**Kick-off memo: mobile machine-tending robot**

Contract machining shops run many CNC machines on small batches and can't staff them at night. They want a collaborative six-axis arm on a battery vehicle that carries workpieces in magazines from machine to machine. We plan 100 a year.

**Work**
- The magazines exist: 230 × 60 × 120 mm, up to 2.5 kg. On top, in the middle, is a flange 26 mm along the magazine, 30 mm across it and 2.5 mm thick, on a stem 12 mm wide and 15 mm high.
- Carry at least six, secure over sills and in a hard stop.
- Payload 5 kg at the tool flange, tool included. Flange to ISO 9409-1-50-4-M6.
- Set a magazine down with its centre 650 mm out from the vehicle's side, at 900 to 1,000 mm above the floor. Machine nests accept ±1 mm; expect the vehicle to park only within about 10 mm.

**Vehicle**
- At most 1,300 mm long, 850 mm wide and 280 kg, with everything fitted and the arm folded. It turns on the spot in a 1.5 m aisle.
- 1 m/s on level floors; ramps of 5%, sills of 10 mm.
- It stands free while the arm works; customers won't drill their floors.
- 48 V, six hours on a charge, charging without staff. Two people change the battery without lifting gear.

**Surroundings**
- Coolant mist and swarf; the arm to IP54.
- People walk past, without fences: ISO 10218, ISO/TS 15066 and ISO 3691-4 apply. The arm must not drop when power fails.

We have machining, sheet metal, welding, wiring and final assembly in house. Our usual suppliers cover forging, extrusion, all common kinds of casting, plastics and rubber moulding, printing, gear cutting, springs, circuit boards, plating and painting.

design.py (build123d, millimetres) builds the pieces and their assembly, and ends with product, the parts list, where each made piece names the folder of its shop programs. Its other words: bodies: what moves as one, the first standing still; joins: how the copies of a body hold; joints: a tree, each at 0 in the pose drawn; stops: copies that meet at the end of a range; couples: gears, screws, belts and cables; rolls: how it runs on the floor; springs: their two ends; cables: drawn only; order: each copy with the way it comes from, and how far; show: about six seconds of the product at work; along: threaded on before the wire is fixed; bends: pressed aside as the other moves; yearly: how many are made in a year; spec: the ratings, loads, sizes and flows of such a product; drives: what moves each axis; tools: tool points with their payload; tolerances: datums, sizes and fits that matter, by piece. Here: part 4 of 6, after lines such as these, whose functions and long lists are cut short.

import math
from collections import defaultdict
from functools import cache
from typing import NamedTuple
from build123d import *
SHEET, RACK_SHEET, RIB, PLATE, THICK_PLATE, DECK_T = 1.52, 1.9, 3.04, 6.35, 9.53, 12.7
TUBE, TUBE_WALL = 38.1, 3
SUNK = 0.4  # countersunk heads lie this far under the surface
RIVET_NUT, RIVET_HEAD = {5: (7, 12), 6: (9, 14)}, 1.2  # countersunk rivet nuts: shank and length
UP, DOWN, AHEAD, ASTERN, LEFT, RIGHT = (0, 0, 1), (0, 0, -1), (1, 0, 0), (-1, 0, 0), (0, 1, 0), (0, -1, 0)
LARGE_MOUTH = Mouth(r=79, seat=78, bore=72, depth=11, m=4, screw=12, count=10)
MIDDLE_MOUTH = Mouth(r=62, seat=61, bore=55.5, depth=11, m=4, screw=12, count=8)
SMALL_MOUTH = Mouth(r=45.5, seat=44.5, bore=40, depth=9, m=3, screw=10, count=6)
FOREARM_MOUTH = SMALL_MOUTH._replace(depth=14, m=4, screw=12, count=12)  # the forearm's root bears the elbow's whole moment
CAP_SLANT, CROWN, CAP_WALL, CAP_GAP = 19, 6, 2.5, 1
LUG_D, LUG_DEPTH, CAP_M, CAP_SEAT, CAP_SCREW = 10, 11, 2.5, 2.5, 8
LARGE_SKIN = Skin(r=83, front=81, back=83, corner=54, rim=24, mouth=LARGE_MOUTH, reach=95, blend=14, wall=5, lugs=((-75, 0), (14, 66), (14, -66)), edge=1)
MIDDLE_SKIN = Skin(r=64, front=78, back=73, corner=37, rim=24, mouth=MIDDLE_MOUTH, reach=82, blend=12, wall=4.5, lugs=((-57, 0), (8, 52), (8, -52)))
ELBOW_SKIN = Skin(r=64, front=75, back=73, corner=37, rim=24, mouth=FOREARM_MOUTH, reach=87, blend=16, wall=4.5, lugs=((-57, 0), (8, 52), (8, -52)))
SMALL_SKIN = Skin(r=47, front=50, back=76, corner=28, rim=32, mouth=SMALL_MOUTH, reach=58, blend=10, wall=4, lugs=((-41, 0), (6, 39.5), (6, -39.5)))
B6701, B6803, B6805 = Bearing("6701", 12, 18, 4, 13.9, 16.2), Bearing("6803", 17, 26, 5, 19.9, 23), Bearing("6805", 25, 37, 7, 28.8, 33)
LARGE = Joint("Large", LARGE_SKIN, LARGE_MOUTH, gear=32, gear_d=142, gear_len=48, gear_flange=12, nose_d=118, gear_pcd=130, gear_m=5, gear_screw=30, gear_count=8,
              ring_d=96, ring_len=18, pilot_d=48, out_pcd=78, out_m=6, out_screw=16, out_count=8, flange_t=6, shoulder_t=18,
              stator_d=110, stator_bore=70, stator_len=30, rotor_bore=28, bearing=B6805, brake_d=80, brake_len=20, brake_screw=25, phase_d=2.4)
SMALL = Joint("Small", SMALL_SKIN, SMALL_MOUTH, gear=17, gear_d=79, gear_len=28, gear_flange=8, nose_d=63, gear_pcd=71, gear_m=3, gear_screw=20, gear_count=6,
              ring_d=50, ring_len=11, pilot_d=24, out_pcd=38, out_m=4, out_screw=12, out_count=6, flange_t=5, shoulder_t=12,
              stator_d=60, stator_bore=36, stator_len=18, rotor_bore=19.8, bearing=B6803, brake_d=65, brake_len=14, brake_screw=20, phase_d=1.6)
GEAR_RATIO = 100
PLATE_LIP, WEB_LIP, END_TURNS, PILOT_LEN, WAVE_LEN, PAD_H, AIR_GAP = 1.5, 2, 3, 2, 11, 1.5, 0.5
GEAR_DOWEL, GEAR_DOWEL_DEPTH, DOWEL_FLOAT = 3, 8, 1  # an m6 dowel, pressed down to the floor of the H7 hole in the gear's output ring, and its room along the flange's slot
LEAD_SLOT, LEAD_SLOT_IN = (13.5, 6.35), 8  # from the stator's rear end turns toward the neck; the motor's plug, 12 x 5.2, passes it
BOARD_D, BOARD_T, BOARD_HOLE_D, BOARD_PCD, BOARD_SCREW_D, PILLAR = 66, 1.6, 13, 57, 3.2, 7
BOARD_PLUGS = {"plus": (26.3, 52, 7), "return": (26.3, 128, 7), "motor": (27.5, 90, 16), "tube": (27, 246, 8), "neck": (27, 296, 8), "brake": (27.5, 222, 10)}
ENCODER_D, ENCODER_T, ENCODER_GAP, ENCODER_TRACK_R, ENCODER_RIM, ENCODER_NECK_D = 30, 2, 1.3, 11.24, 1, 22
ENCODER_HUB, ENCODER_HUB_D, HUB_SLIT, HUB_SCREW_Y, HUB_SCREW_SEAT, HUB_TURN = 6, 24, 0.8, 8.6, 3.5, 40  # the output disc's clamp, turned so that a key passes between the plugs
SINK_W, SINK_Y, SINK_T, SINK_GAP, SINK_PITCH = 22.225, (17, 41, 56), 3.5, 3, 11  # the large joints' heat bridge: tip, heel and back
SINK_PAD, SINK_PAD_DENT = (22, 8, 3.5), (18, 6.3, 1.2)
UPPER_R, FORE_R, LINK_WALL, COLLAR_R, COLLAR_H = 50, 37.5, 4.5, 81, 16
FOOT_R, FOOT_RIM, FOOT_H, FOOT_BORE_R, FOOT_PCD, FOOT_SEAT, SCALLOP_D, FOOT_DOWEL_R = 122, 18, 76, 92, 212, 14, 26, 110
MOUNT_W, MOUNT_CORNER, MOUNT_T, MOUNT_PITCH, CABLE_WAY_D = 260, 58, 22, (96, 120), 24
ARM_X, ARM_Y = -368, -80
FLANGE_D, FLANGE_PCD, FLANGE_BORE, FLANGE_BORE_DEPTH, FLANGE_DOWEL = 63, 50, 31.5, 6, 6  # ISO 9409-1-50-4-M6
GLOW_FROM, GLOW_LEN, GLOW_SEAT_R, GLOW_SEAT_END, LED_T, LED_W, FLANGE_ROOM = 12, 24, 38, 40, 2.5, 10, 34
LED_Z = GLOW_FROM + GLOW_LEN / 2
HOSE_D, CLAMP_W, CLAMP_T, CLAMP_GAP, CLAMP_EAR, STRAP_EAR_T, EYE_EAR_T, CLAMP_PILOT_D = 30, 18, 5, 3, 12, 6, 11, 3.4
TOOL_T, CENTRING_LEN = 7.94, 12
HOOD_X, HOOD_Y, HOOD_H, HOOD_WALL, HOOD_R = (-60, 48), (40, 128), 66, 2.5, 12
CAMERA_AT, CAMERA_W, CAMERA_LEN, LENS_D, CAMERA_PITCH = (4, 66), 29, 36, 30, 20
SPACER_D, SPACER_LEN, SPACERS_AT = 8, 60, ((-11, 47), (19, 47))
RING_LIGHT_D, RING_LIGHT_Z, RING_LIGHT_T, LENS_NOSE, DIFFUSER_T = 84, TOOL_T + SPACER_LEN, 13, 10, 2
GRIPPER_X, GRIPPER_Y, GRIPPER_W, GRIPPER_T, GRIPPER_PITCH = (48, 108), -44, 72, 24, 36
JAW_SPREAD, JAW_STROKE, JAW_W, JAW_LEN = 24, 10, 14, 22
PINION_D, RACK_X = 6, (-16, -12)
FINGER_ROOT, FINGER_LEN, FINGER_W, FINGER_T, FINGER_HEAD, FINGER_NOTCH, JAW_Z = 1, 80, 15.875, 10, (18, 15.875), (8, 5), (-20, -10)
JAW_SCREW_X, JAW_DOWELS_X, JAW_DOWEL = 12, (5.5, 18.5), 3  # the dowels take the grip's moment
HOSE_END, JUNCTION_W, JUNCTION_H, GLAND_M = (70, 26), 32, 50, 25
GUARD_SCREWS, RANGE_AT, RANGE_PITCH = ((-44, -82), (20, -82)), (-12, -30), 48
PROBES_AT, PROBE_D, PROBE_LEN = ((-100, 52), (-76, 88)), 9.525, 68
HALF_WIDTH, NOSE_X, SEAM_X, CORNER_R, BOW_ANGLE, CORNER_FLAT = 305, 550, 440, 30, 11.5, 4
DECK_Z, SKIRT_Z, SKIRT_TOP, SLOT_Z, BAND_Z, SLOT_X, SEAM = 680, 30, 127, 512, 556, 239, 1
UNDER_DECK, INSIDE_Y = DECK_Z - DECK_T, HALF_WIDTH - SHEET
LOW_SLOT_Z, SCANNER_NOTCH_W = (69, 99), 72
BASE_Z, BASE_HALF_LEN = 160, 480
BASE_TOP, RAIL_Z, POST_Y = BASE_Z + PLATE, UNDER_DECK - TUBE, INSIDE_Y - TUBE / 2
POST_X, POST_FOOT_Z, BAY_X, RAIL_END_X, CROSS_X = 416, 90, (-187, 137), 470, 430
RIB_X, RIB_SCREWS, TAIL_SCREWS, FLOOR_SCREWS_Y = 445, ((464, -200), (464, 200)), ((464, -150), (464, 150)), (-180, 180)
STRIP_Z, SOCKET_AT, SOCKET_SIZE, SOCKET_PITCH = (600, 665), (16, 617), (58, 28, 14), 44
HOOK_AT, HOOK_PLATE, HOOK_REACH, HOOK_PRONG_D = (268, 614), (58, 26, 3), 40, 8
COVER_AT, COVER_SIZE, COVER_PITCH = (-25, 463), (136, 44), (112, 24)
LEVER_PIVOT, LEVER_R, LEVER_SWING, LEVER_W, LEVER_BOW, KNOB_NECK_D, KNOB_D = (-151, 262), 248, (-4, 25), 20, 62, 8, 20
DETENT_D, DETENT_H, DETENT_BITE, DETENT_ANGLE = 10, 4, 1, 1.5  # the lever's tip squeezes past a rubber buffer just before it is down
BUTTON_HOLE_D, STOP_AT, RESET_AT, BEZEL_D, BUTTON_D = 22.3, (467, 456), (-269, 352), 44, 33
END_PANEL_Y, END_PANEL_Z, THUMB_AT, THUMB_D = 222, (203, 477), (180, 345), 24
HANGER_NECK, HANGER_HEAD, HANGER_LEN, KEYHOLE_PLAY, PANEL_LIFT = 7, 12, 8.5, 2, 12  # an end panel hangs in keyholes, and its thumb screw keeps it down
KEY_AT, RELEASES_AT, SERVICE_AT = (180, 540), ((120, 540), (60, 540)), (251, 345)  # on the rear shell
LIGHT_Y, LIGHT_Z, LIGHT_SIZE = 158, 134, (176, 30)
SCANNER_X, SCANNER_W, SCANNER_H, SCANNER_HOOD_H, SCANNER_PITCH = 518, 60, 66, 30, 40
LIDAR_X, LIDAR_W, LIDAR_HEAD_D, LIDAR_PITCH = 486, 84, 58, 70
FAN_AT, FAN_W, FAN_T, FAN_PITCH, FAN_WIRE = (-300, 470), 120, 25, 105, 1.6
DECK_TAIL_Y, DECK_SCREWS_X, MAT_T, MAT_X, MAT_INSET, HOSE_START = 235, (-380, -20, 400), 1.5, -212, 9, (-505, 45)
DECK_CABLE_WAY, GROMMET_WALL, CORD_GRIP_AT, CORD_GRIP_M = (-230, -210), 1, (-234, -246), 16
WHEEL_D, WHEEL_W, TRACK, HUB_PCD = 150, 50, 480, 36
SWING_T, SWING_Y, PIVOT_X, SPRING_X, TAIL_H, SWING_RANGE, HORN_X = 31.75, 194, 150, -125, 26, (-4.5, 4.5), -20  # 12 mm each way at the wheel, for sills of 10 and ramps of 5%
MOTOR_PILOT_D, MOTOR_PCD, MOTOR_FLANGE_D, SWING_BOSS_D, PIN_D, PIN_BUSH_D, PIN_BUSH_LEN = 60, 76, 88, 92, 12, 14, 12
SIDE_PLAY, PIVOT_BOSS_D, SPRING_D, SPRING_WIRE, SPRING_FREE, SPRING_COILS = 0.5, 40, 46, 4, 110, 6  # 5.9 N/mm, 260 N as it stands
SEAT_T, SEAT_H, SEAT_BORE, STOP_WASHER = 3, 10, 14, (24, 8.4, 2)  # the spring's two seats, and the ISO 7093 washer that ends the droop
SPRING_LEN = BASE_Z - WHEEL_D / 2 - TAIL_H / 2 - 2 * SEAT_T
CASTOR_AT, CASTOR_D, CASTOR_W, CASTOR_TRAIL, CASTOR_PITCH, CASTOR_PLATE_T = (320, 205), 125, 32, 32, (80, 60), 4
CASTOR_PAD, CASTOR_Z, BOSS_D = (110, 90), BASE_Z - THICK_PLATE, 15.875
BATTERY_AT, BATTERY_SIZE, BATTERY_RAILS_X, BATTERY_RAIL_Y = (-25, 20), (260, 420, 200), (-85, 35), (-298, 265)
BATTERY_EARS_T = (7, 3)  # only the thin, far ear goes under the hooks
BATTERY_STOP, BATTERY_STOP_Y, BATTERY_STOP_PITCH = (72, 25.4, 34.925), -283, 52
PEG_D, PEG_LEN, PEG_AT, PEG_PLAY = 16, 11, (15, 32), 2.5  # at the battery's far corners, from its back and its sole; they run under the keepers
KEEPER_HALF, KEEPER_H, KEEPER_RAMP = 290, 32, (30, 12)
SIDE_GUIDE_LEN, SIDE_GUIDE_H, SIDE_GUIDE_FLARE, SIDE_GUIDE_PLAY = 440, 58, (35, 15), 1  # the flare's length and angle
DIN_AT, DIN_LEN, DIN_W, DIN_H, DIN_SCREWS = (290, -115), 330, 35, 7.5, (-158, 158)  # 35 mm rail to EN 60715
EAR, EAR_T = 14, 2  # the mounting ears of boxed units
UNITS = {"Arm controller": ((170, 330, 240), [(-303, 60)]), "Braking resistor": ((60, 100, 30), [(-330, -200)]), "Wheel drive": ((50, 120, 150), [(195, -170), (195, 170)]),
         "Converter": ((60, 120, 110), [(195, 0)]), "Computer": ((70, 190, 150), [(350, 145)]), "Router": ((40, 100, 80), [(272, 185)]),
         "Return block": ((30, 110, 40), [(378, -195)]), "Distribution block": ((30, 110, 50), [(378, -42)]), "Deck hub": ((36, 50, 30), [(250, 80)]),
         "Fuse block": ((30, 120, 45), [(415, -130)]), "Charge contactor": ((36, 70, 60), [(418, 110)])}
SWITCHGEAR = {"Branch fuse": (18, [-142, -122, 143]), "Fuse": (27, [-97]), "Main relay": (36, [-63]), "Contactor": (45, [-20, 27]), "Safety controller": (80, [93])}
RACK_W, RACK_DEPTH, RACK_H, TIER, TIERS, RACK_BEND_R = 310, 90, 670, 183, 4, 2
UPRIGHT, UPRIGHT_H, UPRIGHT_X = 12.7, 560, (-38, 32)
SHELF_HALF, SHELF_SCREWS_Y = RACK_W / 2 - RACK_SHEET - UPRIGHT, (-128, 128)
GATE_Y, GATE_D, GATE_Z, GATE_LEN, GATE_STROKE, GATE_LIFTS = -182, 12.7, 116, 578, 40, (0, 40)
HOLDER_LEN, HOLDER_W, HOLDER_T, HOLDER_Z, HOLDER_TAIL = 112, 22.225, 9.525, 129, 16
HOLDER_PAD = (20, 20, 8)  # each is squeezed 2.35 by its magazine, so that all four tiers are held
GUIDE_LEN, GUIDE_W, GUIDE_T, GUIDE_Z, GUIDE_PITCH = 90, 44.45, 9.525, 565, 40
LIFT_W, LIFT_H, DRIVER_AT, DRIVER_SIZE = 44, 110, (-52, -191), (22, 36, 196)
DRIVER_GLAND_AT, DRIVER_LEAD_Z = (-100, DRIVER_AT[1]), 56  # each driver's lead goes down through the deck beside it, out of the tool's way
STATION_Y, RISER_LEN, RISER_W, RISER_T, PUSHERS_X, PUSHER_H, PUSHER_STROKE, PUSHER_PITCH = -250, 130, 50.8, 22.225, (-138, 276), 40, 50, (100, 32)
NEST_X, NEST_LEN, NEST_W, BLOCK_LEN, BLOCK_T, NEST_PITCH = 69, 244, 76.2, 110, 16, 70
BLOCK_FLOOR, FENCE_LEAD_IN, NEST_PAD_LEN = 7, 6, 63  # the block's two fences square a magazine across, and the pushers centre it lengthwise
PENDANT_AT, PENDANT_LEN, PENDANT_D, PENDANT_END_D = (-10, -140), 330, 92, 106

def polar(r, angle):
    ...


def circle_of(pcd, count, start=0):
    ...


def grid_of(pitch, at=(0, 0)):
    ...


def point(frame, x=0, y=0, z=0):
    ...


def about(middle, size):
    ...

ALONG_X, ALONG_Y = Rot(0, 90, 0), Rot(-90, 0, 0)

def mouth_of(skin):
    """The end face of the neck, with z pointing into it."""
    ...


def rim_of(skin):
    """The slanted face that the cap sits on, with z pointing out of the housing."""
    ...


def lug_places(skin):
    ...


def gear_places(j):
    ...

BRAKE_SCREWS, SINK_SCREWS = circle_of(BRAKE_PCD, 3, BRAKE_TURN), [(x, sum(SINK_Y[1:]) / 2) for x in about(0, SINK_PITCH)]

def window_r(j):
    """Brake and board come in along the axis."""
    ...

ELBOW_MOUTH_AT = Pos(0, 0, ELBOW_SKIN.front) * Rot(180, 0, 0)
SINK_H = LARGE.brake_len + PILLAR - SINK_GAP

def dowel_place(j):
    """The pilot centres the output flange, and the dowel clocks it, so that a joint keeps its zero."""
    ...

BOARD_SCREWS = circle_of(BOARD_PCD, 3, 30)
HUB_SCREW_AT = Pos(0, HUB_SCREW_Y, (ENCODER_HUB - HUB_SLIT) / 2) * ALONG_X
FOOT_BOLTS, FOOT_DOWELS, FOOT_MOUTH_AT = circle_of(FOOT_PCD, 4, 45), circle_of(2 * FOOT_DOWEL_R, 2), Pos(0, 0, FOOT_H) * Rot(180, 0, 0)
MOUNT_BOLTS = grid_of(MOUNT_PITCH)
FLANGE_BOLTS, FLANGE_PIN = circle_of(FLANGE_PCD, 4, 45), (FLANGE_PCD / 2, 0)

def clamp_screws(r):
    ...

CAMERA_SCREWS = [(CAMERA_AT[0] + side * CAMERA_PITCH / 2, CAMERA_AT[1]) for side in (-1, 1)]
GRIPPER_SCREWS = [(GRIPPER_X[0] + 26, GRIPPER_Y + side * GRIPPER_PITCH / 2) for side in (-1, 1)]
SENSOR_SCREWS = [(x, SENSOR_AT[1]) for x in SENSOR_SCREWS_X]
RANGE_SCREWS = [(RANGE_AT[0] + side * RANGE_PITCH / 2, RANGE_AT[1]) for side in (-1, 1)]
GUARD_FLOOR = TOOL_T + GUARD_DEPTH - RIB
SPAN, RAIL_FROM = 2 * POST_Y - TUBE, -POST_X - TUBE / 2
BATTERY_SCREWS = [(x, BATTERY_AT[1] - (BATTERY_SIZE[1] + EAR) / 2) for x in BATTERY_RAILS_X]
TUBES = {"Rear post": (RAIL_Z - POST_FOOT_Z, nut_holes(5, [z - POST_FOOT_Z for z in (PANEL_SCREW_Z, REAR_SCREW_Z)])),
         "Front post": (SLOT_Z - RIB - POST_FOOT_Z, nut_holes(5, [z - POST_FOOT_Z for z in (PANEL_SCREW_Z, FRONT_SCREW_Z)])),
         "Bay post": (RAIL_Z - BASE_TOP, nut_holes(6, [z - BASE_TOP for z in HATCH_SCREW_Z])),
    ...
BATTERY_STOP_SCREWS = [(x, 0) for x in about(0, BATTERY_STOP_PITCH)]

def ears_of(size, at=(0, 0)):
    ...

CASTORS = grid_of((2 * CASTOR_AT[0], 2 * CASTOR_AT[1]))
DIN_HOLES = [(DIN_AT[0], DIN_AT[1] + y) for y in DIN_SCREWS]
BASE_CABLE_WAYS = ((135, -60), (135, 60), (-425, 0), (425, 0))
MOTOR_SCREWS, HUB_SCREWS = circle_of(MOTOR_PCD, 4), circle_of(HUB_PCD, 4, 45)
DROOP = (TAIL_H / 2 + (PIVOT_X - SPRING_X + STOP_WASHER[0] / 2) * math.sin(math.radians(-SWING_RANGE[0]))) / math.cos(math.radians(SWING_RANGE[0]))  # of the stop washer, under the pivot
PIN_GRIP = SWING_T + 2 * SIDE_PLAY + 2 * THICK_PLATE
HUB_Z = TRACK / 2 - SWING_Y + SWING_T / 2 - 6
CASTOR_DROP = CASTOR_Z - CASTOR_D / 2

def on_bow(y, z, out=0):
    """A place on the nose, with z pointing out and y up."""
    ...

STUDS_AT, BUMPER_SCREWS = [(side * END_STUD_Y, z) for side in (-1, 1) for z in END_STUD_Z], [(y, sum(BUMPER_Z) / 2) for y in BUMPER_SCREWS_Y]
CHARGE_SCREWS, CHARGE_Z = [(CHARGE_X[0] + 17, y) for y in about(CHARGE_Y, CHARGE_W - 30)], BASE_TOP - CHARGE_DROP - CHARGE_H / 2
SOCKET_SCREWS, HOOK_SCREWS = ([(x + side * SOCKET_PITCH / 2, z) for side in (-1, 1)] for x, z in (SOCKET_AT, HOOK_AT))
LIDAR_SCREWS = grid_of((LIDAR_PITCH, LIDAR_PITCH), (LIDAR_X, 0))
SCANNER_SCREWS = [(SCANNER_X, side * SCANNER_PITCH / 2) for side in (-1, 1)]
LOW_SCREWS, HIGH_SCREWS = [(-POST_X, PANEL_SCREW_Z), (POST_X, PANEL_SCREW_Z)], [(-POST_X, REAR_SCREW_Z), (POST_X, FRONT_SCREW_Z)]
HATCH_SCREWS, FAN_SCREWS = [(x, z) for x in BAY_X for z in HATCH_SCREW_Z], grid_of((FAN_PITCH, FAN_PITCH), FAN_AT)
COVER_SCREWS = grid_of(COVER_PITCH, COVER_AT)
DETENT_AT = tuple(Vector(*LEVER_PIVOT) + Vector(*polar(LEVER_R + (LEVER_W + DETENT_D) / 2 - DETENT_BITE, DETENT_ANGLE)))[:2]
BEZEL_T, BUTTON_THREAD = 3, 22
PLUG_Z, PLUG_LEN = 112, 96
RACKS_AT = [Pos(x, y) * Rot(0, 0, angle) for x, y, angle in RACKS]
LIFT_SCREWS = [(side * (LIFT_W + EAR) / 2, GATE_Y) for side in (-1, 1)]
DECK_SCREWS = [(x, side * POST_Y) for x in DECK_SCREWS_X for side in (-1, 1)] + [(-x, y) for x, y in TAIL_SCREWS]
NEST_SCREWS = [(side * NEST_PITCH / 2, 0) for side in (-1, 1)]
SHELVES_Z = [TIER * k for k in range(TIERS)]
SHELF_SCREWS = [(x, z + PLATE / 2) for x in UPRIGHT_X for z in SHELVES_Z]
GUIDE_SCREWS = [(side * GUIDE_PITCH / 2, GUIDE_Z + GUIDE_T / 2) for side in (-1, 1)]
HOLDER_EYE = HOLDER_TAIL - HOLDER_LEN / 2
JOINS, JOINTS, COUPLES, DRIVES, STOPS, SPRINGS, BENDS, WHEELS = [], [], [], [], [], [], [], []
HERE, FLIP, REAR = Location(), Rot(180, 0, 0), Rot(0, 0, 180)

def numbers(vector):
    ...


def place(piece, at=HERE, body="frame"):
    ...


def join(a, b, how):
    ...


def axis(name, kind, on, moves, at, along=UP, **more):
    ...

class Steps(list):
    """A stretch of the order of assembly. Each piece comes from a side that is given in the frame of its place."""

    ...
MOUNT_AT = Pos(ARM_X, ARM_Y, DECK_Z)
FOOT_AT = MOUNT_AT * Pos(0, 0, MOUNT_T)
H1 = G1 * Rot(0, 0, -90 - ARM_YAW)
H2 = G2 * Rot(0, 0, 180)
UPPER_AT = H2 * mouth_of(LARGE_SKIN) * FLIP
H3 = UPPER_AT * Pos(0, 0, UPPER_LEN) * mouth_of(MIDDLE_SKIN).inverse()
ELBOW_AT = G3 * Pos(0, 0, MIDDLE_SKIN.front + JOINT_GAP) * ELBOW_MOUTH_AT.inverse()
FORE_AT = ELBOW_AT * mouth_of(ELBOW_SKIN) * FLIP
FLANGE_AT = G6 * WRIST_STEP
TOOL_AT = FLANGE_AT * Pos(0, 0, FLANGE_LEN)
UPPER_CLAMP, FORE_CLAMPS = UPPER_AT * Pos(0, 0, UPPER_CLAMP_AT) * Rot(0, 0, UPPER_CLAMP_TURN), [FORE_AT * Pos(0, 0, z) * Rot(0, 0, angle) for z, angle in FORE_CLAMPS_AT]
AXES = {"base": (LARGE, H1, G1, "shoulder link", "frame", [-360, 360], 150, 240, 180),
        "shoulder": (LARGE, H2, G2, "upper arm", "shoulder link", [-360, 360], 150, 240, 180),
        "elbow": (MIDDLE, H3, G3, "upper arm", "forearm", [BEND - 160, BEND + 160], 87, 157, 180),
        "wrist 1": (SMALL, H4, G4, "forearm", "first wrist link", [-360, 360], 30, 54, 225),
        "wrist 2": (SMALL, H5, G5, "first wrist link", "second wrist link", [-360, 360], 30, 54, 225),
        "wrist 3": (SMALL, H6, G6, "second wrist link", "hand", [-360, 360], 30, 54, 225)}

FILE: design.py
def joint_module(name):
    j, at, out, body, out_body, span, rated, peak, speed = AXES[name]
    size, spin, steps, level = j.name, name + " rotor", Steps(), lambda z: at * Pos(0, 0, z)
    case = steps.fit(f"{size} housing", at, body=body)
    coil = steps.fit(f"{size} stator", level(j.z_stator), body=body)

    def bearing(group, kind, z, side, outer_body, inner_body):
        group.put(rings := [place(f"Bearing {kind.name} outer", level(z), outer_body), place(f"Bearing {kind.name} inner", level(z), inner_body)], at, side)
        return rings

    core = Steps()  # both bearings are pressed onto the shaft by their inner rings, and then slide into their seats
    spindle = core.fit(f"{size} shaft", at, body=spin)
    magnets = core.fit(f"{size} rotor", level(j.z_stator), body=spin)
    rear, front = bearing(core, j.bearing, j.z_web - j.bearing.width, DOWN, body, spin), bearing(core, j.bearing, j.z_front, UP, body, spin)
    steps.aside(name + " shaft", core, at)
    steps.fit(f"Wave spring {j.bearing.name}", level(j.z_front + j.bearing.width), body=body)
    steps.fit(f"{size} bearing plate", level(j.z_shoulder), body=body)
    gear = [place(f"{size} gear case", level(j.z_gear), body), place(f"{size} flexspline", out * Pos(0, 0, j.z_gear), out_body), place(f"{size} wave generator", level(j.z_wave), spin)]
    reducer = Steps()
    reducer.put(gear)
    dowel = reducer.fit("Dowel 3x12", out * Pos(*dowel_place(j), j.skin.front - GEAR_DOWEL_DEPTH), body=out_body, travel=20)
    steps.aside(name + " gear", reducer, at)
    steps.screws("ISO4762", j.gear_m, j.gear_screw, at, gear_places(j), j.z_gear + j.gear_flange, body=body)
    output = Steps()
    flange = output.fit(f"{size} output flange", out * Pos(0, 0, j.skin.front), body=out_body)
    duct = output.fit(f"{size} wire tube", out * Pos(0, 0, j.z_tube_end), DOWN, out_body)
    steps.aside(name + " output", output, at)
    steps.screws("ISO4762", j.out_m, j.out_screw, out, circle_of(j.out_pcd, j.out_count), j.skin.front + j.flange_t, body=out_body)
    stop = [place(f"{size} brake", level(j.z_brake), body), place(f"{size} brake disc", level(j.z_brake), spin)]
    steps.put(stop, at, DOWN)
    steps.screws("ISO4762", 3, j.brake_screw, at, BRAKE_SCREWS, j.z_brake, UP, body)
    encoder = Steps()
    hub = encoder.fit("Encoder hub", level(j.z_disc + ENCODER_T), body=spin)
    steady = bearing(encoder, B6701, j.z_disc + ENCODER_T + 0.3, DOWN, spin, out_body)
    motor_ring = encoder.fit("Motor encoder ring", level(j.z_disc), DOWN, spin)
    steps.aside(name + " encoder", encoder, at, DOWN)
    if j is LARGE:
        sink = steps.fit("Heat bridge", level(j.z_pad), DOWN, body)
        steps.screws("ISO4762", 4, 30, at, SINK_SCREWS, j.z_pad - SINK_H, UP, body)
        join(steps.fit("Thermal pad", level(j.z_pad - SINK_H) * Pos(0, SINK_Y[0] + SINK_PAD[1] / 2), DOWN, body), sink, "glue")
    steps.screws(None, 3, 5, at, BOARD_SCREWS, j.z_brake, UP, body, "Pillar")
    steps.fit("Drive board", level(j.z_board) * FLIP, body=body)
    steps.screws("ISO4762", 3, 6, at, BOARD_SCREWS, j.z_board - BOARD_T, UP, body)
    hub_at = level(j.z_tube_end) * Rot(0, 0, HUB_TURN)
    join(steps.fit("Output encoder ring", hub_at, DOWN, out_body), duct, "clamp")
    steps.screws("ISO4762", 2.5, 8, hub_at * HUB_SCREW_AT, [(0, 0)], -HUB_SCREW_SEAT, UP, out_body, travel=100)
    for pair in ((coil, case), (magnets, spindle), (duct, flange), (hub, spindle), (motor_ring, hub), (gear[2], spindle), (stop[1], spindle)):
        join(*pair, "glue")
    for pair in ((rear[1], spindle), (front[1], spindle), (steady[0], hub), (dowel, gear[1])):
        join(*pair, "press")
    parent, child = (out_body, body) if j is LARGE else (body, out_body)
    axis(name, "hinge", parent, child, level(j.skin.front), DOWN if j is LARGE else UP, range=span)
    axis(spin, "hinge", body, spin, at)
    COUPLES.append({"follows": spin, "drive": name, "ratio": -GEAR_RATIO, "between": [gear[2], gear[1]], "unit": True})
    DRIVES.append({"joint": name, "by": [coil, magnets], "rated": rated, "peak": peak, "speed": speed, "brake": True})
    return steps


def build_arm(order):
    order.fit("Mounting plate", MOUNT_AT)
    order.screws("ISO4762", 8, 50, MOUNT_AT, MOUNT_BOLTS, MOUNT_T)
    for x, y in FOOT_DOWELS:
        join(order.fit("Dowel 6x16", FOOT_AT * Pos(x, y, -9)), "Mounting plate-1", "press")
    order.fit("Foot", FOOT_AT)
    order.screws("ISO4762", 8, 30, FOOT_AT, FOOT_BOLTS, FOOT_SEAT)
    shoulder = Steps()
    shoulder.aside("base joint", joint_module("base"))
    shoulder.aside("shoulder joint", joint_module("shoulder"), H2, DOWN)
    shoulder.close_mouth(LARGE_MOUTH, H1 * mouth_of(LARGE_SKIN), "Large seal band", "shoulder link")
    order.aside("shoulder", shoulder)
    order.close_mouth(LARGE_MOUTH, FOOT_AT * FOOT_MOUTH_AT, "Large seal band", "frame")
    order.fit("Upper arm", UPPER_AT, body="upper arm")
    order.close_mouth(LARGE_MOUTH, H2 * mouth_of(LARGE_SKIN), "Large cover band", "upper arm")
    order.aside("elbow joint", joint_module("elbow"), UPPER_AT)
    order.close_mouth(MIDDLE_MOUTH, H3 * mouth_of(MIDDLE_SKIN), "Middle cover band", "upper arm")
    order.fit("Elbow casting", ELBOW_AT, DOWN, "forearm")
    order.close_mouth(MIDDLE_MOUTH, ELBOW_AT * ELBOW_MOUTH_AT, "Middle seal band", "forearm")
    order.fit("Forearm", FORE_AT, body="forearm")
    order.close_mouth(FOREARM_MOUTH, ELBOW_AT * mouth_of(ELBOW_SKIN), "Forearm cover band", "forearm")
    for name, piece in (("wrist 1", "Small cover band"), ("wrist 2", "Small seal band"), ("wrist 3", "Small seal band")):
        at, body = AXES[name][1], AXES[name][3]
        order.aside(name + " joint", joint_module(name), at, ASTERN)
        order.close_mouth(SMALL_MOUTH, at * mouth_of(SMALL_SKIN), piece, body)
    nose = Steps()  # the LED ring's lead is drawn in through the flange's open mouth
    flange = nose.fit("Tool flange", FLANGE_AT, body="hand")
    join(nose.fit("LED ring", FLANGE_AT * Pos(0, 0, LED_Z - LED_W / 2), body="hand"), flange, "glue")
    join(nose.fit("Light ring", FLANGE_AT * Pos(0, 0, GLOW_FROM), body="hand"), flange, "glue")
    order.aside("tool flange", nose, FLANGE_AT)
    order.close_mouth(SMALL_MOUTH, FLANGE_AT, "Small seal band", "hand")
    for size, skin, at, body in [*((a[0].name, a[0].skin, a[1], a[3]) for a in AXES.values()), ("Elbow", ELBOW_SKIN, ELBOW_AT, "forearm")]:
        rim = at * rim_of(skin).location
        order.fit(f"{size} gasket", rim, body=body, travel=70)
        order.put([place(f"{size} cap", at, body)], rim, travel=70)
        order.screws("ISO4762", CAP_M, CAP_SCREW, rim, lug_places(skin), CAP_GAP + CAP_SEAT, body=body, travel=45)
    for link, r, at, body in (("Upper arm", UPPER_R, UPPER_CLAMP, "upper arm"), *(("Forearm", FORE_R, at, "forearm") for at in FORE_CLAMPS)):
        eye, strap = order.fit(f"{link} hose clamp", at, AHEAD, body, 60), order.fit(f"{link} clamp strap", at * Rot(0, 0, 180), AHEAD, body, 60)
        order.screws(None, 4.2, 19, at * ALONG_X, [(0, y) for x, y, z in clamp_screws(r)], -CLAMP_GAP / 2 - STRAP_EAR_T, UP, body, "Clamp screw")
        for half in (eye, strap):
            join(half, f"{link}-1", "clamp")


def build_tool(order):
    at, tool = TOOL_AT, Steps()
    plate = tool.fit("Tool plate", at, body="hand")
    join(tool.fit("Centring ring", at * Pos(0, 0, 0.5 - FLANGE_BORE_DEPTH), DOWN, "hand"), plate, "glue")
    join(tool.fit("Dowel 6x12", at * Pos(*FLANGE_PIN, -5), DOWN, "hand"), plate, "press")
    hood = tool.fit("Camera hood", at, LEFT, "hand")
    tool.fit("Camera", at, body="hand")
    tool.screws("ISO4762", 3, 16, at, CAMERA_SCREWS, -HOOD_WALL, UP, "hand")
    tool.nuts("Spacer", at, SPACERS_AT, TOOL_T, body="hand", travel=80)
    join(tool.fit("Hood cover", at * Pos(0, 0, HOOD_H), body="hand"), hood, "glue")
    lamp = tool.fit("Ring light", at * Pos(*CAMERA_AT, RING_LIGHT_Z), body="hand")
    tool.screws("ISO4762", 4, 80, at, SPACERS_AT, -HOOD_WALL, UP, "hand")
    join(tool.fit("Diffuser", at * Pos(*CAMERA_AT, RING_LIGHT_Z + RING_LIGHT_T), body="hand"), lamp, "glue")
    jaws_at = {name: at * Pos(GRIPPER_X[1], GRIPPER_Y + side * JAW_SPREAD, 0) for name, side in (("left jaw", -1), ("right jaw", 1))}
    turned, pinion_at = (HERE, Pos(0, 0, sum(JAW_Z)) * FLIP), at * Pos(GRIPPER_X[1], GRIPPER_Y, sum(JAW_Z) / 2) * ALONG_X
    gripper = [place("Gripper", at, "hand"), *(place("Gripper jaw", jaw * over, name) for (name, jaw), over in zip(jaws_at.items(), turned))]
    tool.put([*gripper, pinion := place("Gripper pinion", pinion_at, "pinion")], at, DOWN)
    tool.screws("ISO4762", 4, 16, at, GRIPPER_SCREWS, TOOL_T, body="hand")
    for (name, jaw), copy, closing in zip(jaws_at.items(), gripper[1:], (LEFT, RIGHT)):
        pinned = Steps()
        finger = pinned.fit("Finger", jaw * Pos(0, 0, JAW_Z[1]), body=name)
        for x in JAW_DOWELS_X:
            join(pinned.fit("Dowel 3x12", jaw * Pos(x, 0, JAW_Z[1] - 5), DOWN, name, 20), finger, "press")
        tool.aside(name + " finger", pinned, at)
        tool.screws("ISO4762", 4, 16, jaw, [(JAW_SCREW_X, 0)], JAW_Z[0], UP, name)
        axis(name, "slide", "hand", name, jaw, closing, range=[0, JAW_STROKE])
        STOPS.extend({"joint": name, "at": end, "between": [copy, gripper[0]]} for end in (0, JAW_STROKE))
    # The gripper's motor turns the pinion, which moves both jaws; its drive stands on one jaw
    DRIVES.append({"joint": "left jaw", "by": gripper[:2], "rated": 60, "peak": 140, "speed": 50, "brake": True})
    axis("pinion", "hinge", "hand", "pinion", pinion_at, DOWN)
    COUPLES.extend([{"follows": "pinion", "drive": "left jaw", "ratio": math.degrees(2 / PINION_D), "between": [pinion, gripper[1]], "unit": True},
                    {"follows": "right jaw", "drive": "pinion", "ratio": math.radians(PINION_D / 2), "between": [gripper[2], pinion], "unit": True}])
    tool.fit("Part sensor", at, DOWN, "hand")
    tool.screws("ISO10642", 3, 12, at, SENSOR_SCREWS, TOOL_T - SUNK, body="hand")
    tool.fit("Junction box", at * Pos(*HOSE_END, TOOL_T), body="hand")
    tool.fit("Hose gland", at * Pos(*HOSE_END) * FLIP, body="hand")
    for x, y in PROBES_AT:
        tool.fit("Locating pin", at * Pos(x, y, TOOL_T), body="hand")
    tool.screws("ISO4762", 4, 16, at, PROBES_AT, 0, UP, "hand")
    order.aside("tool", tool, at)
    order.screws("ISO4762", 6, 16, at, FLANGE_BOLTS, TOOL_T, body="hand")
    guard = Steps()
    guard.fit("Sensor bracket", at, body="hand")
    guard.fit("Range sensor", at, DOWN, "hand")
    guard.screws("ISO4762", 3, 8, at, RANGE_SCREWS, GUARD_FLOOR + RIB, body="hand")
    order.aside("range sensor", guard, at)
    order.screws("ISO4762", 4, 10, at, GUARD_SCREWS, TOOL_T + RIB, body="hand")


def along(start, direction, holes_from=UP):
    """The place of a tube or bar."""
    return Plane(start, x_dir=-Vector(holes_from), z_dir=direction).location


def build_frame():
    """MIG-welded in a jig, drilled and powder coated; then its rivet nuts are set."""
    steps, nuts = Steps(), []
    base = steps.fit("Base plate", Pos(0, 0, BASE_Z))

    def weld(piece, at, side, *others, travel=120):
        steps.put([name := place(piece, at)], HERE, side, travel)
        for other in others:
            join(name, other, "weld")
        if piece in TUBES and (piece != "Bay post" or at.position.Y < 0):
            nuts.extend((name, at * Plane(h.at, z_dir=ASTERN).location, m) for h in TUBES[piece][1] for m in RIVET_NUT if h.sink and h.d == RIVET_NUT[m][0])
        return name

    rails, fronts, bays = [], [], []
    for side in (-1, 1):
        outward = (0, side, 0)
        for face in (-1, 1):
            weld("Pivot lug", Pos(PIVOT_X, side * SWING_Y + face * (SWING_T / 2 + SIDE_PLAY) + (face > 0) * THICK_PLATE, WHEEL_D / 2) * Rot(90, 0, 0), DOWN, base)
        posts = [weld("Rear post", along((-POST_X, side * POST_Y, POST_FOOT_Z), UP, outward), outward, base), *(weld("Bay post", along((x, side * POST_Y, BASE_TOP), UP, outward), UP, base) for x in BAY_X)]
        bays.append(posts[1:])
        fronts.append(weld("Front post", along((POST_X, side * POST_Y, POST_FOOT_Z), UP, outward), outward, base))
        rails.append(weld("Top rail", along((RAIL_FROM, side * POST_Y, RAIL_Z + TUBE / 2), AHEAD), UP, *posts))
    back = BATTERY_AT[1] + BATTERY_SIZE[1] / 2
    for side, over in ((-1, FLIP), (1, HERE)):
        weld("Battery guide", Pos(BATTERY_AT[0] + side * (BATTERY_SIZE[0] + SIDE_GUIDE_PLAY) / 2, back - 10, BASE_TOP + SIDE_GUIDE_H / 2) * Rot(0, 0, -90) * over, UP, base)
    for x in BATTERY_RAILS_X:
        bed = weld("Battery rail", along((x, BATTERY_RAIL_Y[0], BASE_TOP + TUBE / 2), LEFT), UP, base)
        weld("Battery hook", Pos(x - PLATE / 2, back, BASE_TOP + TUBE) * Plane.YZ.location, UP, bed)
    for x, inward, *pair in zip((BAY_X[0] + TUBE / 2, BAY_X[1] - TUBE / 2 - THICK_PLATE), (AHEAD, ASTERN), *bays):
        weld("Battery keeper", Pos(x, 0, BASE_TOP + TUBE + PEG_AT[1] + PEG_D / 2 + PEG_PLAY) * Plane.YZ.location, inward, *pair)
        steps.by_way_of((0, -3 * KEEPER_HALF, 0))
    for x, y in CASTORS:
        weld("Castor pad", Pos(x, y, CASTOR_Z), DOWN, base)
    weld("Cross rail", along((POST_X, -SPAN / 2, SLOT_Z - RIB - TUBE / 2), LEFT), UP, *fronts)
    weld("Cross rail", along((CROSS_X, -SPAN / 2, RAIL_Z + TUBE / 2), LEFT), UP, *rails)
    for x in about(ARM_X, MOUNT_PITCH[0]):
        beam = weld("Arm rail", along((x, -SPAN / 2, RAIL_Z + TUBE / 2), LEFT), UP, *rails)
        for y in about(ARM_Y, MOUNT_PITCH[1]):
            weld("Arm boss", Pos(x, y, RAIL_Z), UP, beam)
    collar = Steps()
    band = collar.fit("Band")
    join(collar.fit("Slot ceiling", side=DOWN), band, "weld")
    steps.aside("band", collar, side=AHEAD, travel=2 * NOSE_X)
    for rail in rails:
        join(band, rail, "weld")
    for wall, at, m in nuts:
        join(steps.fit(f"Rivet nut M{m}", at, travel=20), wall, "crimp")  # upset behind the wall
    return steps


def build_running_gear(steps):
    for name, side in (("right", -1), ("left", 1)):
        swing, wheel, unit = name + " swing arm", name + " wheel", Steps()
        arm_at = Pos(0, side * SWING_Y + SWING_T / 2, WHEEL_D / 2) * Rot(90, 0, 0)
        motor_at = Pos(0, side * (SWING_Y - SWING_T / 2), WHEEL_D / 2) * Rot(-90 * side, 0, 0)
        arm = unit.fit("Swing arm", arm_at, body=swing)
        for z, way_in in ((0, DOWN), (SWING_T - PIN_BUSH_LEN, UP)):
            join(unit.fit("Pivot bush", arm_at * Pos(PIVOT_X, 0, z), way_in, swing), arm, "press")
        motor = [place("Gearmotor", motor_at, swing), place("Gearmotor output", motor_at, wheel)]
        unit.put(motor, motor_at, DOWN)
        unit.screws("ISO4762", 6, 25, motor_at, MOTOR_SCREWS, -8, UP, swing)
        tyre = unit.fit("Drive wheel", motor_at * Pos(0, 0, HUB_Z + 6), body=wheel)
        unit.screws("ISO4762", 6, 20, motor_at, HUB_SCREWS, HUB_Z + 10, body=wheel)
        seat = (SPRING_X, side * SWING_Y, BASE_Z - SEAT_T - SPRING_LEN)
        unit.fit("Spring seat", Pos(*seat) * Pos(0, 0, -SEAT_T), body=swing)
        spring = unit.fit("Suspension spring", Pos(*seat))
        unit.fit("Spring seat", Pos(*seat[:2], BASE_Z) * FLIP, DOWN)
        steps.aside(name + " drive unit", unit, side=DOWN)
        pin_at = Pos(PIVOT_X, side * (SWING_Y + PIN_GRIP / 2), WHEEL_D / 2) * Rot(90 * side, 0, 0)
        steps.fit("Pivot pin", pin_at, DOWN, travel=62)
        steps.fit("E-clip", pin_at * Pos(0, 0, PIN_GRIP + 0.35), ASTERN, travel=20)
        limit, head = Steps(), WHEEL_D / 2 - DROOP - STOP_WASHER[2]
        limit.screws("ISO4762", 8, 140, HERE, [seat[:2]], head, UP)
        washer = limit.fit("Stop washer", Pos(*seat[:2], head))
        steps.aside(name + " droop stop", limit, side=DOWN, travel=142)
        steps.nuts("Nut M8", HERE, [seat[:2]], BASE_TOP)
        axis(swing, "hinge", "frame", swing, Pos(PIVOT_X, side * SWING_Y, WHEEL_D / 2), LEFT, range=list(SWING_RANGE))  # below 0 the wheel follows a dip in the floor
        axis(wheel, "hinge", swing, wheel, Pos(0, side * TRACK / 2, WHEEL_D / 2), LEFT)
        STOPS.extend([{"joint": swing, "at": SWING_RANGE[0], "between": [arm, washer]}, {"joint": swing, "at": SWING_RANGE[1], "between": [arm, "Base plate-1"]}])
        SPRINGS.append({"copy": spring, "from": ["frame", [*seat[:2], BASE_Z - SEAT_T]], "to": [swing, list(seat)]})
        DRIVES.append({"joint": wheel, "by": motor, "rated": 24, "peak": 60, "speed": 900, "brake": True})
        WHEELS.append([wheel, tyre])
    for k, (x, y) in enumerate(CASTORS, 1):
        at, fork, wheel = Pos(x, y, CASTOR_Z), f"castor fork {k}", f"castor wheel {k}"
        hub = at * Pos(-CASTOR_TRAIL, 0, -CASTOR_DROP) * ALONG_Y
        steps.put(unit := [place("Castor plate", at), place("Castor fork", at, fork), place("Castor wheel", hub, wheel)], side=DOWN)
        steps.screws("ISO4762", 8, 12, at, grid_of(CASTOR_PITCH), -CASTOR_PLATE_T, UP, travel=BASE_Z)
        axis(fork, "hinge", "frame", fork, at)
        axis(wheel, "hinge", fork, wheel, hub)
        WHEELS.append([wheel, unit[2]])


BATTERY_PLACE = Pos(*BATTERY_AT, BASE_TOP + TUBE)
PLUG_AT = BATTERY_PLACE * Pos(0, -BATTERY_SIZE[1] / 2, PLUG_Z)


def build_electrics(order):
    for x, y in BASE_CABLE_WAYS:
        join(order.fit("Base grommet", Pos(x, y, BASE_TOP), travel=200), "Base plate-1", "snap")
    for piece, (size, places) in UNITS.items():
        for at in places:
            order.fit(piece, Pos(*at, BASE_TOP), travel=30)
            order.screws("ISO4762", 4, 8, HERE, ears_of(size, at), BASE_TOP + EAR_T, travel=size[2] + 20)
    panel, rail_at = Steps(), Pos(*DIN_AT, BASE_TOP)
    rail = panel.fit("DIN rail", rail_at)
    for piece, (width, places) in SWITCHGEAR.items():
        for y in places:
            join(panel.fit(piece, rail_at * Pos(0, y)), rail, "snap")
    order.aside("switchgear", panel)
    order.screws("ISO4762", 4, 6, HERE, DIN_HOLES, BASE_TOP + 1, travel=200)
    order.fit("Battery", BATTERY_PLACE, RIGHT, travel=2 * HALF_WIDTH)
    order.fit("Battery stop", stop_at := Pos(BATTERY_AT[0], BATTERY_STOP_Y, BASE_TOP), RIGHT)
    order.screws("ISO10642", 5, 40, stop_at, BATTERY_STOP_SCREWS, BATTERY_STOP[2] - SUNK)
    order.screws("ISO4762", 6, 20, HERE, BATTERY_SCREWS, BASE_TOP + TUBE + BATTERY_EARS_T[0])
    join(order.fit("Battery plug", PLUG_AT, RIGHT), "Battery-1", "press")  # its contacts' springs hold it, and the lock lever bars its way out


def panel_mount(steps, piece, at, bezel=True):
    """A 22 mm device in a sheet whose outer face is z = 0."""
    if bezel:
        steps.fit("Bezel", at)
    steps.fit(piece, at * Pos(0, 0, BEZEL_T * bezel))
    steps.nuts("Panel nut", at, [(0, 0)], -SHEET - (0 if bezel else 0.06), DOWN, travel=45)  # on the bow it bears with its corners


def build_end(order, name, at):
    front, steps = name == "Front", Steps()
    shell = steps.fit(f"{name} shell", at)
    join(apron := steps.fit("Apron", at, DOWN), shell, "weld")
    for piece, z in (("End rib", LOW_SLOT_Z[0] - RIB), ("End rib", BASE_TOP), ("Slot floor", SLOT_Z - RIB) if front else ("End rib", UNDER_DECK - RIB)):
        join(rib := steps.fit(piece, at * Pos(0, 0, z), ASTERN), apron if z < LOW_SLOT_Z[0] else shell, "weld")
        if piece == "Slot floor":
            steps.clinch(5, rib, at, [(POST_X, y) for y in FLOOR_SCREWS_Y], SLOT_Z, UP)
        elif z > BASE_TOP:
            steps.clinch(6, rib, at, TAIL_SCREWS, z)
    scanner_at = at * Pos(SCANNER_X, 0, BASE_TOP)
    steps.put([place("Safety scanner", scanner_at), place("Scanner hood", scanner_at)], at, ASTERN)
    steps.screws("ISO4762", 4, 10, at, SCANNER_SCREWS, BASE_TOP + RIB)
    steps.fit("Bumper", at, AHEAD)
    for y, z in BUMPER_SCREWS:
        steps.screws("ISO7380", 4, 8, at * on_bow(y, z, -SHEET), [(0, 0)], 0, UP)
    for side in (-1, 1):
        panel_mount(steps, "Stop button", at * Pos(STOP_AT[0], side * HALF_WIDTH, STOP_AT[1]) * Rot(-90 * side, 0, 0))
    panel = Steps()
    sheet = panel.fit("End panel", at)
    for y, z in STUDS_AT:
        join(panel.fit("Stud M4x10", at * on_bow(y, z, SHEET) * FLIP, DOWN, travel=12), sheet, "press")
        panel.fit("Panel hanger", at * on_bow(y, z, -0.04) * FLIP, travel=12)  # on the bow it bears with its rim
    steps.clinch(6, shell, at * on_bow(*THUMB_AT, -SHEET), [(0, 0)])
    steps.aside(name.lower() + " panel", panel, travel=PANEL_LIFT)
    steps.by_way_of((150, 0, 0), at=at)
    steps.fit("Thumb screw", at * on_bow(*THUMB_AT, SHEET), travel=12)
    if front:
        steps.fit("Lidar", Pos(LIDAR_X, 0, SLOT_Z - RIB), DOWN)
        steps.screws("ISO7380", 4, 10, HERE, LIDAR_SCREWS, SLOT_Z)
        for side in (-1, 1):
            lamp_at = on_bow(side * LIGHT_Y, LIGHT_Z) * on_bow(0, 0).inverse()
            lens = steps.fit("Light lens", lamp_at, ASTERN)
            join(lens, shell, "glue")
            join(steps.fit("Light bar", lamp_at, ASTERN), lens, "glue")
    else:
        steps.fit("Charging contacts", at, ASTERN)
        steps.screws("ISO4762", 4, 10, at, CHARGE_SCREWS, BASE_TOP + RIB)
        for piece, spot in (("Key switch", KEY_AT), *(("Release button", spot) for spot in RELEASES_AT), ("Service socket", SERVICE_AT)):
            panel_mount(steps, piece, at * on_bow(*spot), bezel=False)
    order.aside(name.lower() + " end", steps, at, AHEAD, 350)
    order.screws("ISO4762", 6, 10, at, RIB_SCREWS, BASE_TOP + RIB, travel=260)
    order.by_way_of((-150, 0, 0), (0, 600, 0), at=at)
    if front:
        order.screws("ISO4762", 5, 8, HERE, [(POST_X, y) for y in FLOOR_SCREWS_Y], SLOT_Z - RIB - TUBE_WALL, UP, travel=50)


# The side sheets lie with z = 0 on their +y face
NEAR, FAR = Pos(0, -INSIDE_Y, 0) * Rot(90, 0, 0), Pos(0, HALF_WIDTH, 0) * Rot(90, 0, 0)
FAN_PLACE, LEVER_AT = FAR * Pos(*FAN_AT, SHEET) * FLIP, NEAR * Pos(*LEVER_PIVOT, -0.6 - RIB)

def build_sides(order):
    for name, at, out, inward in (("Near", NEAR, UP, DOWN), ("Far", FAR, DOWN, UP)):
        over = at * Pos(0, 0, SHEET * out[2])
        face = over * Pos(0, 0, SHEET * (out == UP))
        join(order.fit("Rub strip", over, out), "Band-1", "glue")
        for piece, spot, spots, thickness in (("Socket", SOCKET_AT, SOCKET_SCREWS, 4), ("Cable hook", HOOK_AT, HOOK_SCREWS, HOOK_PLATE[2])):
            order.fit(piece, face * Pos(*spot) * (HERE if out == UP else FLIP))
            order.screws("ISO7380", 4, 16, face, spots, thickness * out[2], inward)
            order.nuts("Lock nut M4", face, spots, -2 * SHEET * out[2], inward, travel=50)
            order.by_way_of((SOCKET_AT[0] - spot[0] - 10, 0, 0), (0, -130, 0), (0, 0, 150 * out[2]), at=face)
    for name, at, out, inward in (("Near", NEAR, UP, DOWN), ("Far", FAR, DOWN, UP)):
        steps, face = Steps(), SHEET * (out == UP)
        steps.fit(f"{name} side panel", at)
        if name == "Near":
            panel_mount(steps, "Reset button", at * Pos(*RESET_AT, SHEET))
        else:
            steps.fit("Fan", FAN_PLACE, DOWN)
            steps.fit("Fan guard", at * Pos(*FAN_AT, SHEET + FAN_T))
            steps.screws("ISO7380", 4, 35, at, FAN_SCREWS, 0, UP)
            steps.nuts("Lock nut M4", at, FAN_SCREWS, SHEET + FAN_T + FAN_WIRE)
        order.aside(name.lower() + " side", steps, at, out)
        order.screws("ISO7380", 5, 16, at, HIGH_SCREWS, face, inward)
        order.fit("Skirt", at * Pos(0, 0, SHEET * out[2]), out)
        order.screws("ISO7380", 5, 16, at, LOW_SCREWS, face + SHEET * out[2], inward)
    door = Steps()
    hatch = door.fit("Hatch", NEAR)
    pivot = door.fit("Stud M5x15", NEAR * Pos(*LEVER_PIVOT, SHEET) * FLIP, DOWN)
    join(pivot, hatch, "press")
    join(door.fit("Stud M4x12", NEAR * Pos(*DETENT_AT, SHEET) * FLIP, DOWN), hatch, "press")
    detent = door.fit("Detent buffer", NEAR * Pos(*DETENT_AT, -DETENT_H), DOWN)
    door.nuts("Lock nut M4", NEAR, [DETENT_AT], -DETENT_H, DOWN)
    door.clinch(3, hatch, NEAR, COVER_SCREWS)
    door.fit("Cover plate", NEAR * Pos(*COVER_AT, SHEET))
    door.screws("ISO7380", 3, 6, NEAR, COVER_SCREWS, 2 * SHEET, piece="Cover screw")
    washer = door.fit("Wave washer", NEAR * Pos(*LEVER_PIVOT, -0.55), DOWN)
    lever = door.fit("Lock lever", LEVER_AT, DOWN, "lock lever")
    door.nuts("Lock nut M5", LEVER_AT, [(0, 0)], 0, DOWN)
    knob = door.fit("Lock knob", LEVER_AT * Pos(LEVER_R, 0, RIB), body="lock lever")
    door.screws("ISO7380", 4, 10, LEVER_AT, [(LEVER_R, 0)], 0, UP, "lock lever")
    axis("lock lever", "hinge", "frame", "lock lever", LEVER_AT, range=list(LEVER_SWING), holds_by=[washer, lever])
    BENDS.append([detent, lever])
    STOPS.extend({"joint": "lock lever", "at": end, "between": [knob, hatch]} for end in LEVER_SWING)
    order.aside("hatch", door, NEAR)
    order.screws("ISO7380", 6, 16, NEAR, HATCH_SCREWS, SHEET, piece="Hatch screw")


DECK = Pos(0, 0, DECK_Z)
CYLINDER_LIMIT = 140  # newtons, set in the drivers: the most that ISO/TS 15066 allows on a trapped hand
PUSHERS_AT = [DECK * Pos(x, STATION_Y, RISER_T) * Rot(0, 0, angle) for x, angle in zip(PUSHERS_X, (0, 180))]


def build_rack(order, name, at, lift):
    steps = Steps()
    steps.fit("Rack wall", at)
    for x in UPRIGHT_X:
        for side in (-1, 1):
            steps.put([place("Upright", at * Plane((x, side * SHELF_HALF, UPRIGHT_H / 2), x_dir=UP, z_dir=(0, side, 0)).location)], at, UP, RACK_H)
    for z in SHELVES_Z:
        steps.fit("Shelf", at * Pos(0, 0, z), ASTERN)
    for side in (-1, 1):
        steps.screws("ISO7380", 3, 20, at * Rot(90, 0, 0), SHELF_SCREWS, -side * RACK_W / 2, DOWN if side < 0 else UP)
    steps.fit("Rod guide", at * Pos(0, -RACK_W / 2 - GUIDE_W / 2, GUIDE_Z), RIGHT)
    steps.screws("ISO7380", 4, 10, at * Rot(90, 0, 0), GUIDE_SCREWS, RACK_W / 2 - RACK_SHEET, UP)
    order.aside(name, steps)
    order.screws("ISO4762", 5, 16, at, [(0, y) for y in SHELF_SCREWS_Y], PLATE, travel=40)
    order.by_way_of((-80, 0, 0), (0, 0, RACK_H), at=at)
    gate, foot = name + " hold-down", at * Pos(0, GATE_Y)
    raised = foot * Pos(0, 0, lift)
    order.put(unit := [place("Lift cylinder", foot), place("Lift rod", raised, gate)], at, RIGHT, 50)
    order.screws("ISO4762", 4, 12, at, LIFT_SCREWS, 4)
    fingers = [raised * Pos(0, 0, z + HOLDER_Z) * Rot(0, 0, 90) * Pos(-HOLDER_EYE) for z in SHELVES_Z]
    for tier, finger in enumerate(fingers, 1):
        if tier == TIERS:
            order.fit("Gate rod", raised * Pos(0, 0, GATE_Z), body=gate, travel=GATE_LEN)
        padded = Steps()
        holder = padded.fit("Hold-down", finger, body=gate)
        join(padded.fit("Hold-down pad", finger * Pos((HOLDER_LEN - HOLDER_PAD[0]) / 2 - 1), DOWN, gate, 20), holder, "glue")
        order.aside(f"{gate} {tier}", padded, at, *((UP, 150) if tier == TIERS else (RIGHT, 100)))
    for finger in fingers:
        order.screws("ISO4026", 4, 8, finger * Pos(HOLDER_EYE - GATE_D / 2 - 8, 0, HOLDER_T / 2) * Rot(0, -90, 0), [(0, 0)], body=gate)
    order.fit("Cylinder driver", at * Pos(*DRIVER_AT), travel=60)
    order.screws("ISO4762", 4, 10, at, ears_of(DRIVER_SIZE, DRIVER_AT), EAR_T)
    axis(gate, "slide", "frame", gate, raised, range=[-lift, GATE_STROKE - lift])
    STOPS.extend({"joint": gate, "at": end, "between": unit[::-1]} for end in (-lift, GATE_STROKE - lift))
    DRIVES.append({"joint": gate, "by": unit, "rated": 100, "peak": CYLINDER_LIMIT, "speed": 100})


def build_station(order):
    for name, at in zip(("rear pusher", "front pusher"), PUSHERS_AT):
        order.fit("Riser", at * Pos(0, 0, -RISER_T))
        order.put(unit := [place("Pusher cylinder", at), place("Pusher rod", at, name)])
        order.screws("ISO4762", 4, 70, at, grid_of(PUSHER_PITCH), PUSHER_H)
        axis(name, "slide", "frame", name, at * Pos(0, 0, PUSHER_H / 2), AHEAD, range=[0, PUSHER_STROKE])
        STOPS.extend({"joint": name, "at": end, "between": unit[::-1]} for end in (0, PUSHER_STROKE))
        DRIVES.append({"joint": name, "by": unit, "rated": 100, "peak": CYLINDER_LIMIT, "speed": 100})
    at = DECK * Pos(NEST_X, STATION_Y)
    nest = order.fit("Nest", at)
    order.fit("Nest block", at * Pos(0, 0, RISER_T))
    order.screws("ISO10642", 5, 40, at, NEST_SCREWS, RISER_T + BLOCK_FLOOR - SUNK, travel=100)
    for x in about(0, BLOCK_LEN + NEST_PAD_LEN + 2):
        join(order.fit("Nest pad", at * Pos(x, 0, RISER_T)), nest, "glue")


ORDER, CHASSIS = Steps(), Steps()
CHASSIS.aside("frame", build_frame())
build_running_gear(CHASSIS)
ORDER.aside("chassis", CHASSIS)
build_electrics(ORDER)
build_end(ORDER, "Front", HERE)
build_end(ORDER, "Rear", REAR)
ORDER.fit("Deck", Pos(0, 0, UNDER_DECK))
ORDER.screws("ISO10642", 6, 25, DECK, DECK_SCREWS, -SUNK)
join(ORDER.fit("Deck mat", DECK), "Deck-1", "glue")
ORDER.fit("Deck grommet", DECK * Pos(*DECK_CABLE_WAY))
ORDER.fit("Hose gland", DECK * Pos(*HOSE_START))
for gland_at in (Pos(*CORD_GRIP_AT), *(rack_at * Pos(*DRIVER_GLAND_AT) for rack_at in RACKS_AT)):
    ORDER.fit("Cord grip", DECK * gland_at)
build_arm(ORDER)
build_tool(ORDER)
for rack, rack_at, rack_lift in zip(("front rack", "side rack"), RACKS_AT, GATE_LIFTS):
    build_rack(ORDER, rack, DECK * rack_at, rack_lift)
build_station(ORDER)
build_sides(ORDER)
PENDANT_PLACE = DECK * Pos(*PENDANT_AT, MAT_T + PENDANT_END_D / 2 - 4)
join(ORDER.fit("Hand pendant", PENDANT_PLACE), "Deck mat-1", "rests")


# ---------------------------------------------------------------- cables
CABLES = []
SHEATH, PLUS, MINUS, SIGNAL, SAFETY, DATA, MOTOR = "black rubber", "red plastic", "black plastic", "grey plastic", "yellow plastic", "#2f56c8 plastic", "orange plastic"


def lay(d, finish, *corners):
    """Straight runs between corners, each on its body, rounded to five diameters or as much as the runs allow."""
    spots = [Vector(spot) for body, spot in corners]
    runs = [b - a for a, b in zip(spots, spots[1:])]
    turns = [0, *(math.radians(a.get_angle(b)) for a, b in zip(runs, runs[1:])), 0]
    limits = [run.length / (math.tan(a / 2) + math.tan(b / 2) + 1e-9) for run, a, b in zip(runs, turns, turns[1:])]
    path = [(corners[0][0], spots[0], runs[0].normalized())]
    for k in range(1, len(runs)):
        radius, ahead, steps = min(5 * d, limits[k - 1], limits[k]), runs[k - 1].normalized(), math.ceil(turns[k] / 0.55)
        inward = (runs[k] - ahead * runs[k].dot(ahead)).normalized() if turns[k] > 0.001 else Vector()
        start = spots[k] - ahead * radius * math.tan(turns[k] / 2)
        for angle in (turns[k] * step / max(steps, 1) for step in range(steps + 1)):
            path.append((corners[k][0], start + (ahead * math.sin(angle) + inward * (1 - math.cos(angle))) * radius, ahead * math.cos(angle) + inward * math.sin(angle)))
    path.append((corners[-1][0], spots[-1], runs[-1].normalized()))
    apart = path[:1] + [a for a, b in zip(path, path[1:]) if (a[1] - b[1]).length > 0.5][1:] + path[-1:]
    CABLES.append({"d": d, "finish": finish, "through": [[body, numbers(spot), numbers(heading)] for body, spot, heading in apart]})


def drape(d, finish, *spots):
    """A cable that hangs freely through (body, point) or (body, point, heading)."""
    through = []
    for k, (body, spot, *heading) in enumerate(spots):
        if not heading:
            before, after = Vector(spot) - Vector(spots[k - 1][1]), Vector(spots[k + 1][1]) - Vector(spot)
            heading = [before.normalized() * after.length + after.normalized() * before.length]
        through.append([body, numbers(Vector(spot)), numbers(Vector(heading[0]).normalized())])
    CABLES.append({"d": d, "finish": finish, "through": through})


def on(body, *spots, at=HERE):
    return [(body, point(at, *spot)) for spot in spots]


# ---- inside the arm
HEAVY_D, LIGHT_D, BUS_D = 3.5, 3, 3.2  # silicone cores of 4 and 2.5 mm2; two pairs of 0.14 mm2 in a sheath
ARCH_H, LUG_SLANT = 20, 50  # over the board; the ring lugs are angled
# Each wire of the harness: its colour, its place in a wire tube, its lane in a neck, and how much higher it crosses the board from there
HARNESS = {"plus": (PLUS, (1.8, -2.8), 7, 0), "return": (MINUS, (-1.8, -2.8), -7, 4), "bus": (SIGNAL, (0, 1.5), -12, 0)}


def over_board(j, plug, start, height, aside=0):
    """From a corner over the board in an arch into a plug, or at a slant onto a terminal."""
    r, angle, top = BOARD_PLUGS[plug]
    level, spot = j.z_board - BOARD_T, Vector(*polar(r, angle)) + Vector(*polar(aside, angle - 90))
    knee = spot + (Vector(*start) - spot).normalized() * ((height - top) / math.tan(math.radians(LUG_SLANT)) if plug in HARNESS else 0)
    return [(*start, level - height), (knee.X, knee.Y, level - height), (spot.X, spot.Y, level - top)]


def by_tube(name, wire):
    """From the joint's output through its wire tube, where the harness twists, to its board."""
    j, at, out, body, out_body = AXES[name][:5]
    lane = HARNESS[wire][1]
    return [*on(out_body, (*lane, j.skin.front + j.flange_t + 2), at=at), *on(body, (*lane, j.z_board + 5), *over_board(j, "tube" if wire == "bus" else wire, lane, ARCH_H), at=at)]


def by_neck(name, wire):
    """From the neck past the stator's sleeve and the brake, and over the board's edge."""
    j, at, out, body = AXES[name][:4]
    lane, higher = HARNESS[wire][2:]
    return on(body, (j.sleeve_r + (3 if j is SMALL else 9), lane, 0), *over_board(j, "neck" if wire == "bus" else wire, (window_r(j) + 1, lane), ARCH_H + higher), at=at)


def wire_arm():
    for k, (wire, (colour, (x, y), lane, higher)) in enumerate(HARNESS.items()):
        heavy, light = (BUS_D, BUS_D) if wire == "bus" else (HEAVY_D, LIGHT_D)
        port = top_of("Arm controller", 0, -30 + 10 * k, -100)
        lay(heavy, colour, *on("frame", port, (*port[:2], 470), (*tuple(point(H1, x, y))[:2], 540)), *by_tube("base", wire))
        lay(heavy, colour, *by_neck("base", wire)[::-1], *by_tube("shoulder", wire))
        lay(heavy, colour, *by_neck("shoulder", wire)[::-1], *by_neck("elbow", wire))
        lay(light, colour, *by_tube("elbow", wire)[::-1], *on("forearm", (0, lane, 0), at=ELBOW_AT), *by_neck("wrist 1", wire))
        lay(light, colour, *by_tube("wrist 1", wire)[::-1], *by_neck("wrist 2", wire))
        lay(light, colour, *by_tube("wrist 2", wire)[::-1], *by_neck("wrist 3", wire))
    lay(BUS_D, SIGNAL, *by_tube("wrist 3", "bus")[:0:-1], *on("hand", *((x, 0, LED_Z) for x in (0, GLOW_SEAT_R)), at=FLANGE_AT))
    for j, at, out, body, *rest in AXES.values():
        d = j.phase_d
        for k in (-1, 0, 1):
            lane, z = -k * (d + 0.2), j.z_stator - END_TURNS / 2 - 0.5
            lay(d, MOTOR, *on(body, (j.stator_d / 2 - LEAD_SLOT_IN + d, lane, z), (j.sleeve_r + 3.3 * d, lane, z), (j.sleeve_r + 3.3 * d, lane, j.z_pad - 3),
                              *over_board(j, "motor", (window_r(j) + 1, lane), BOARD_PLUGS["motor"][2] + 3.3 * d, -3.5 * k), at=at))
        (angle, top), r = BOARD_PLUGS["brake"][1:], j.brake_d / 2
        lay(2, SHEATH, *on(body, *((*polar(radius, angle), j.z_brake + 5) for radius in (r, r + 7)), *over_board(j, "brake", polar(r + 7, angle), top + 7), at=at))


# ---- the hose and the tool's leads
HOSE_LOW = ((-518, 38, 800), (-501, 55, 883), (-449, 94, 934), (-378, 131, 960), (-326, 142, 991))
HOSE_LOOP = ((-300, 155, 1182), (-353, 200, 1230), (-418, 253, 1222), (-465, 288, 1161), (-486, 284, 1081), (-490, 230, 1018), (-486, 147, 1004), (-485, 68, 1035),
             (-543, 2, 1165), (-539, 14, 1245), (-517, 14, 1295), (-473, -10, 1341), (-435, -38, 1358), (-352, -104, 1370))
HOSE_ARCH = ((-163, -233, 1532), (-132, -222, 1607), (-83, -221, 1672), (-6, -233, 1692), (63, -247, 1655), (105, -254, 1585))
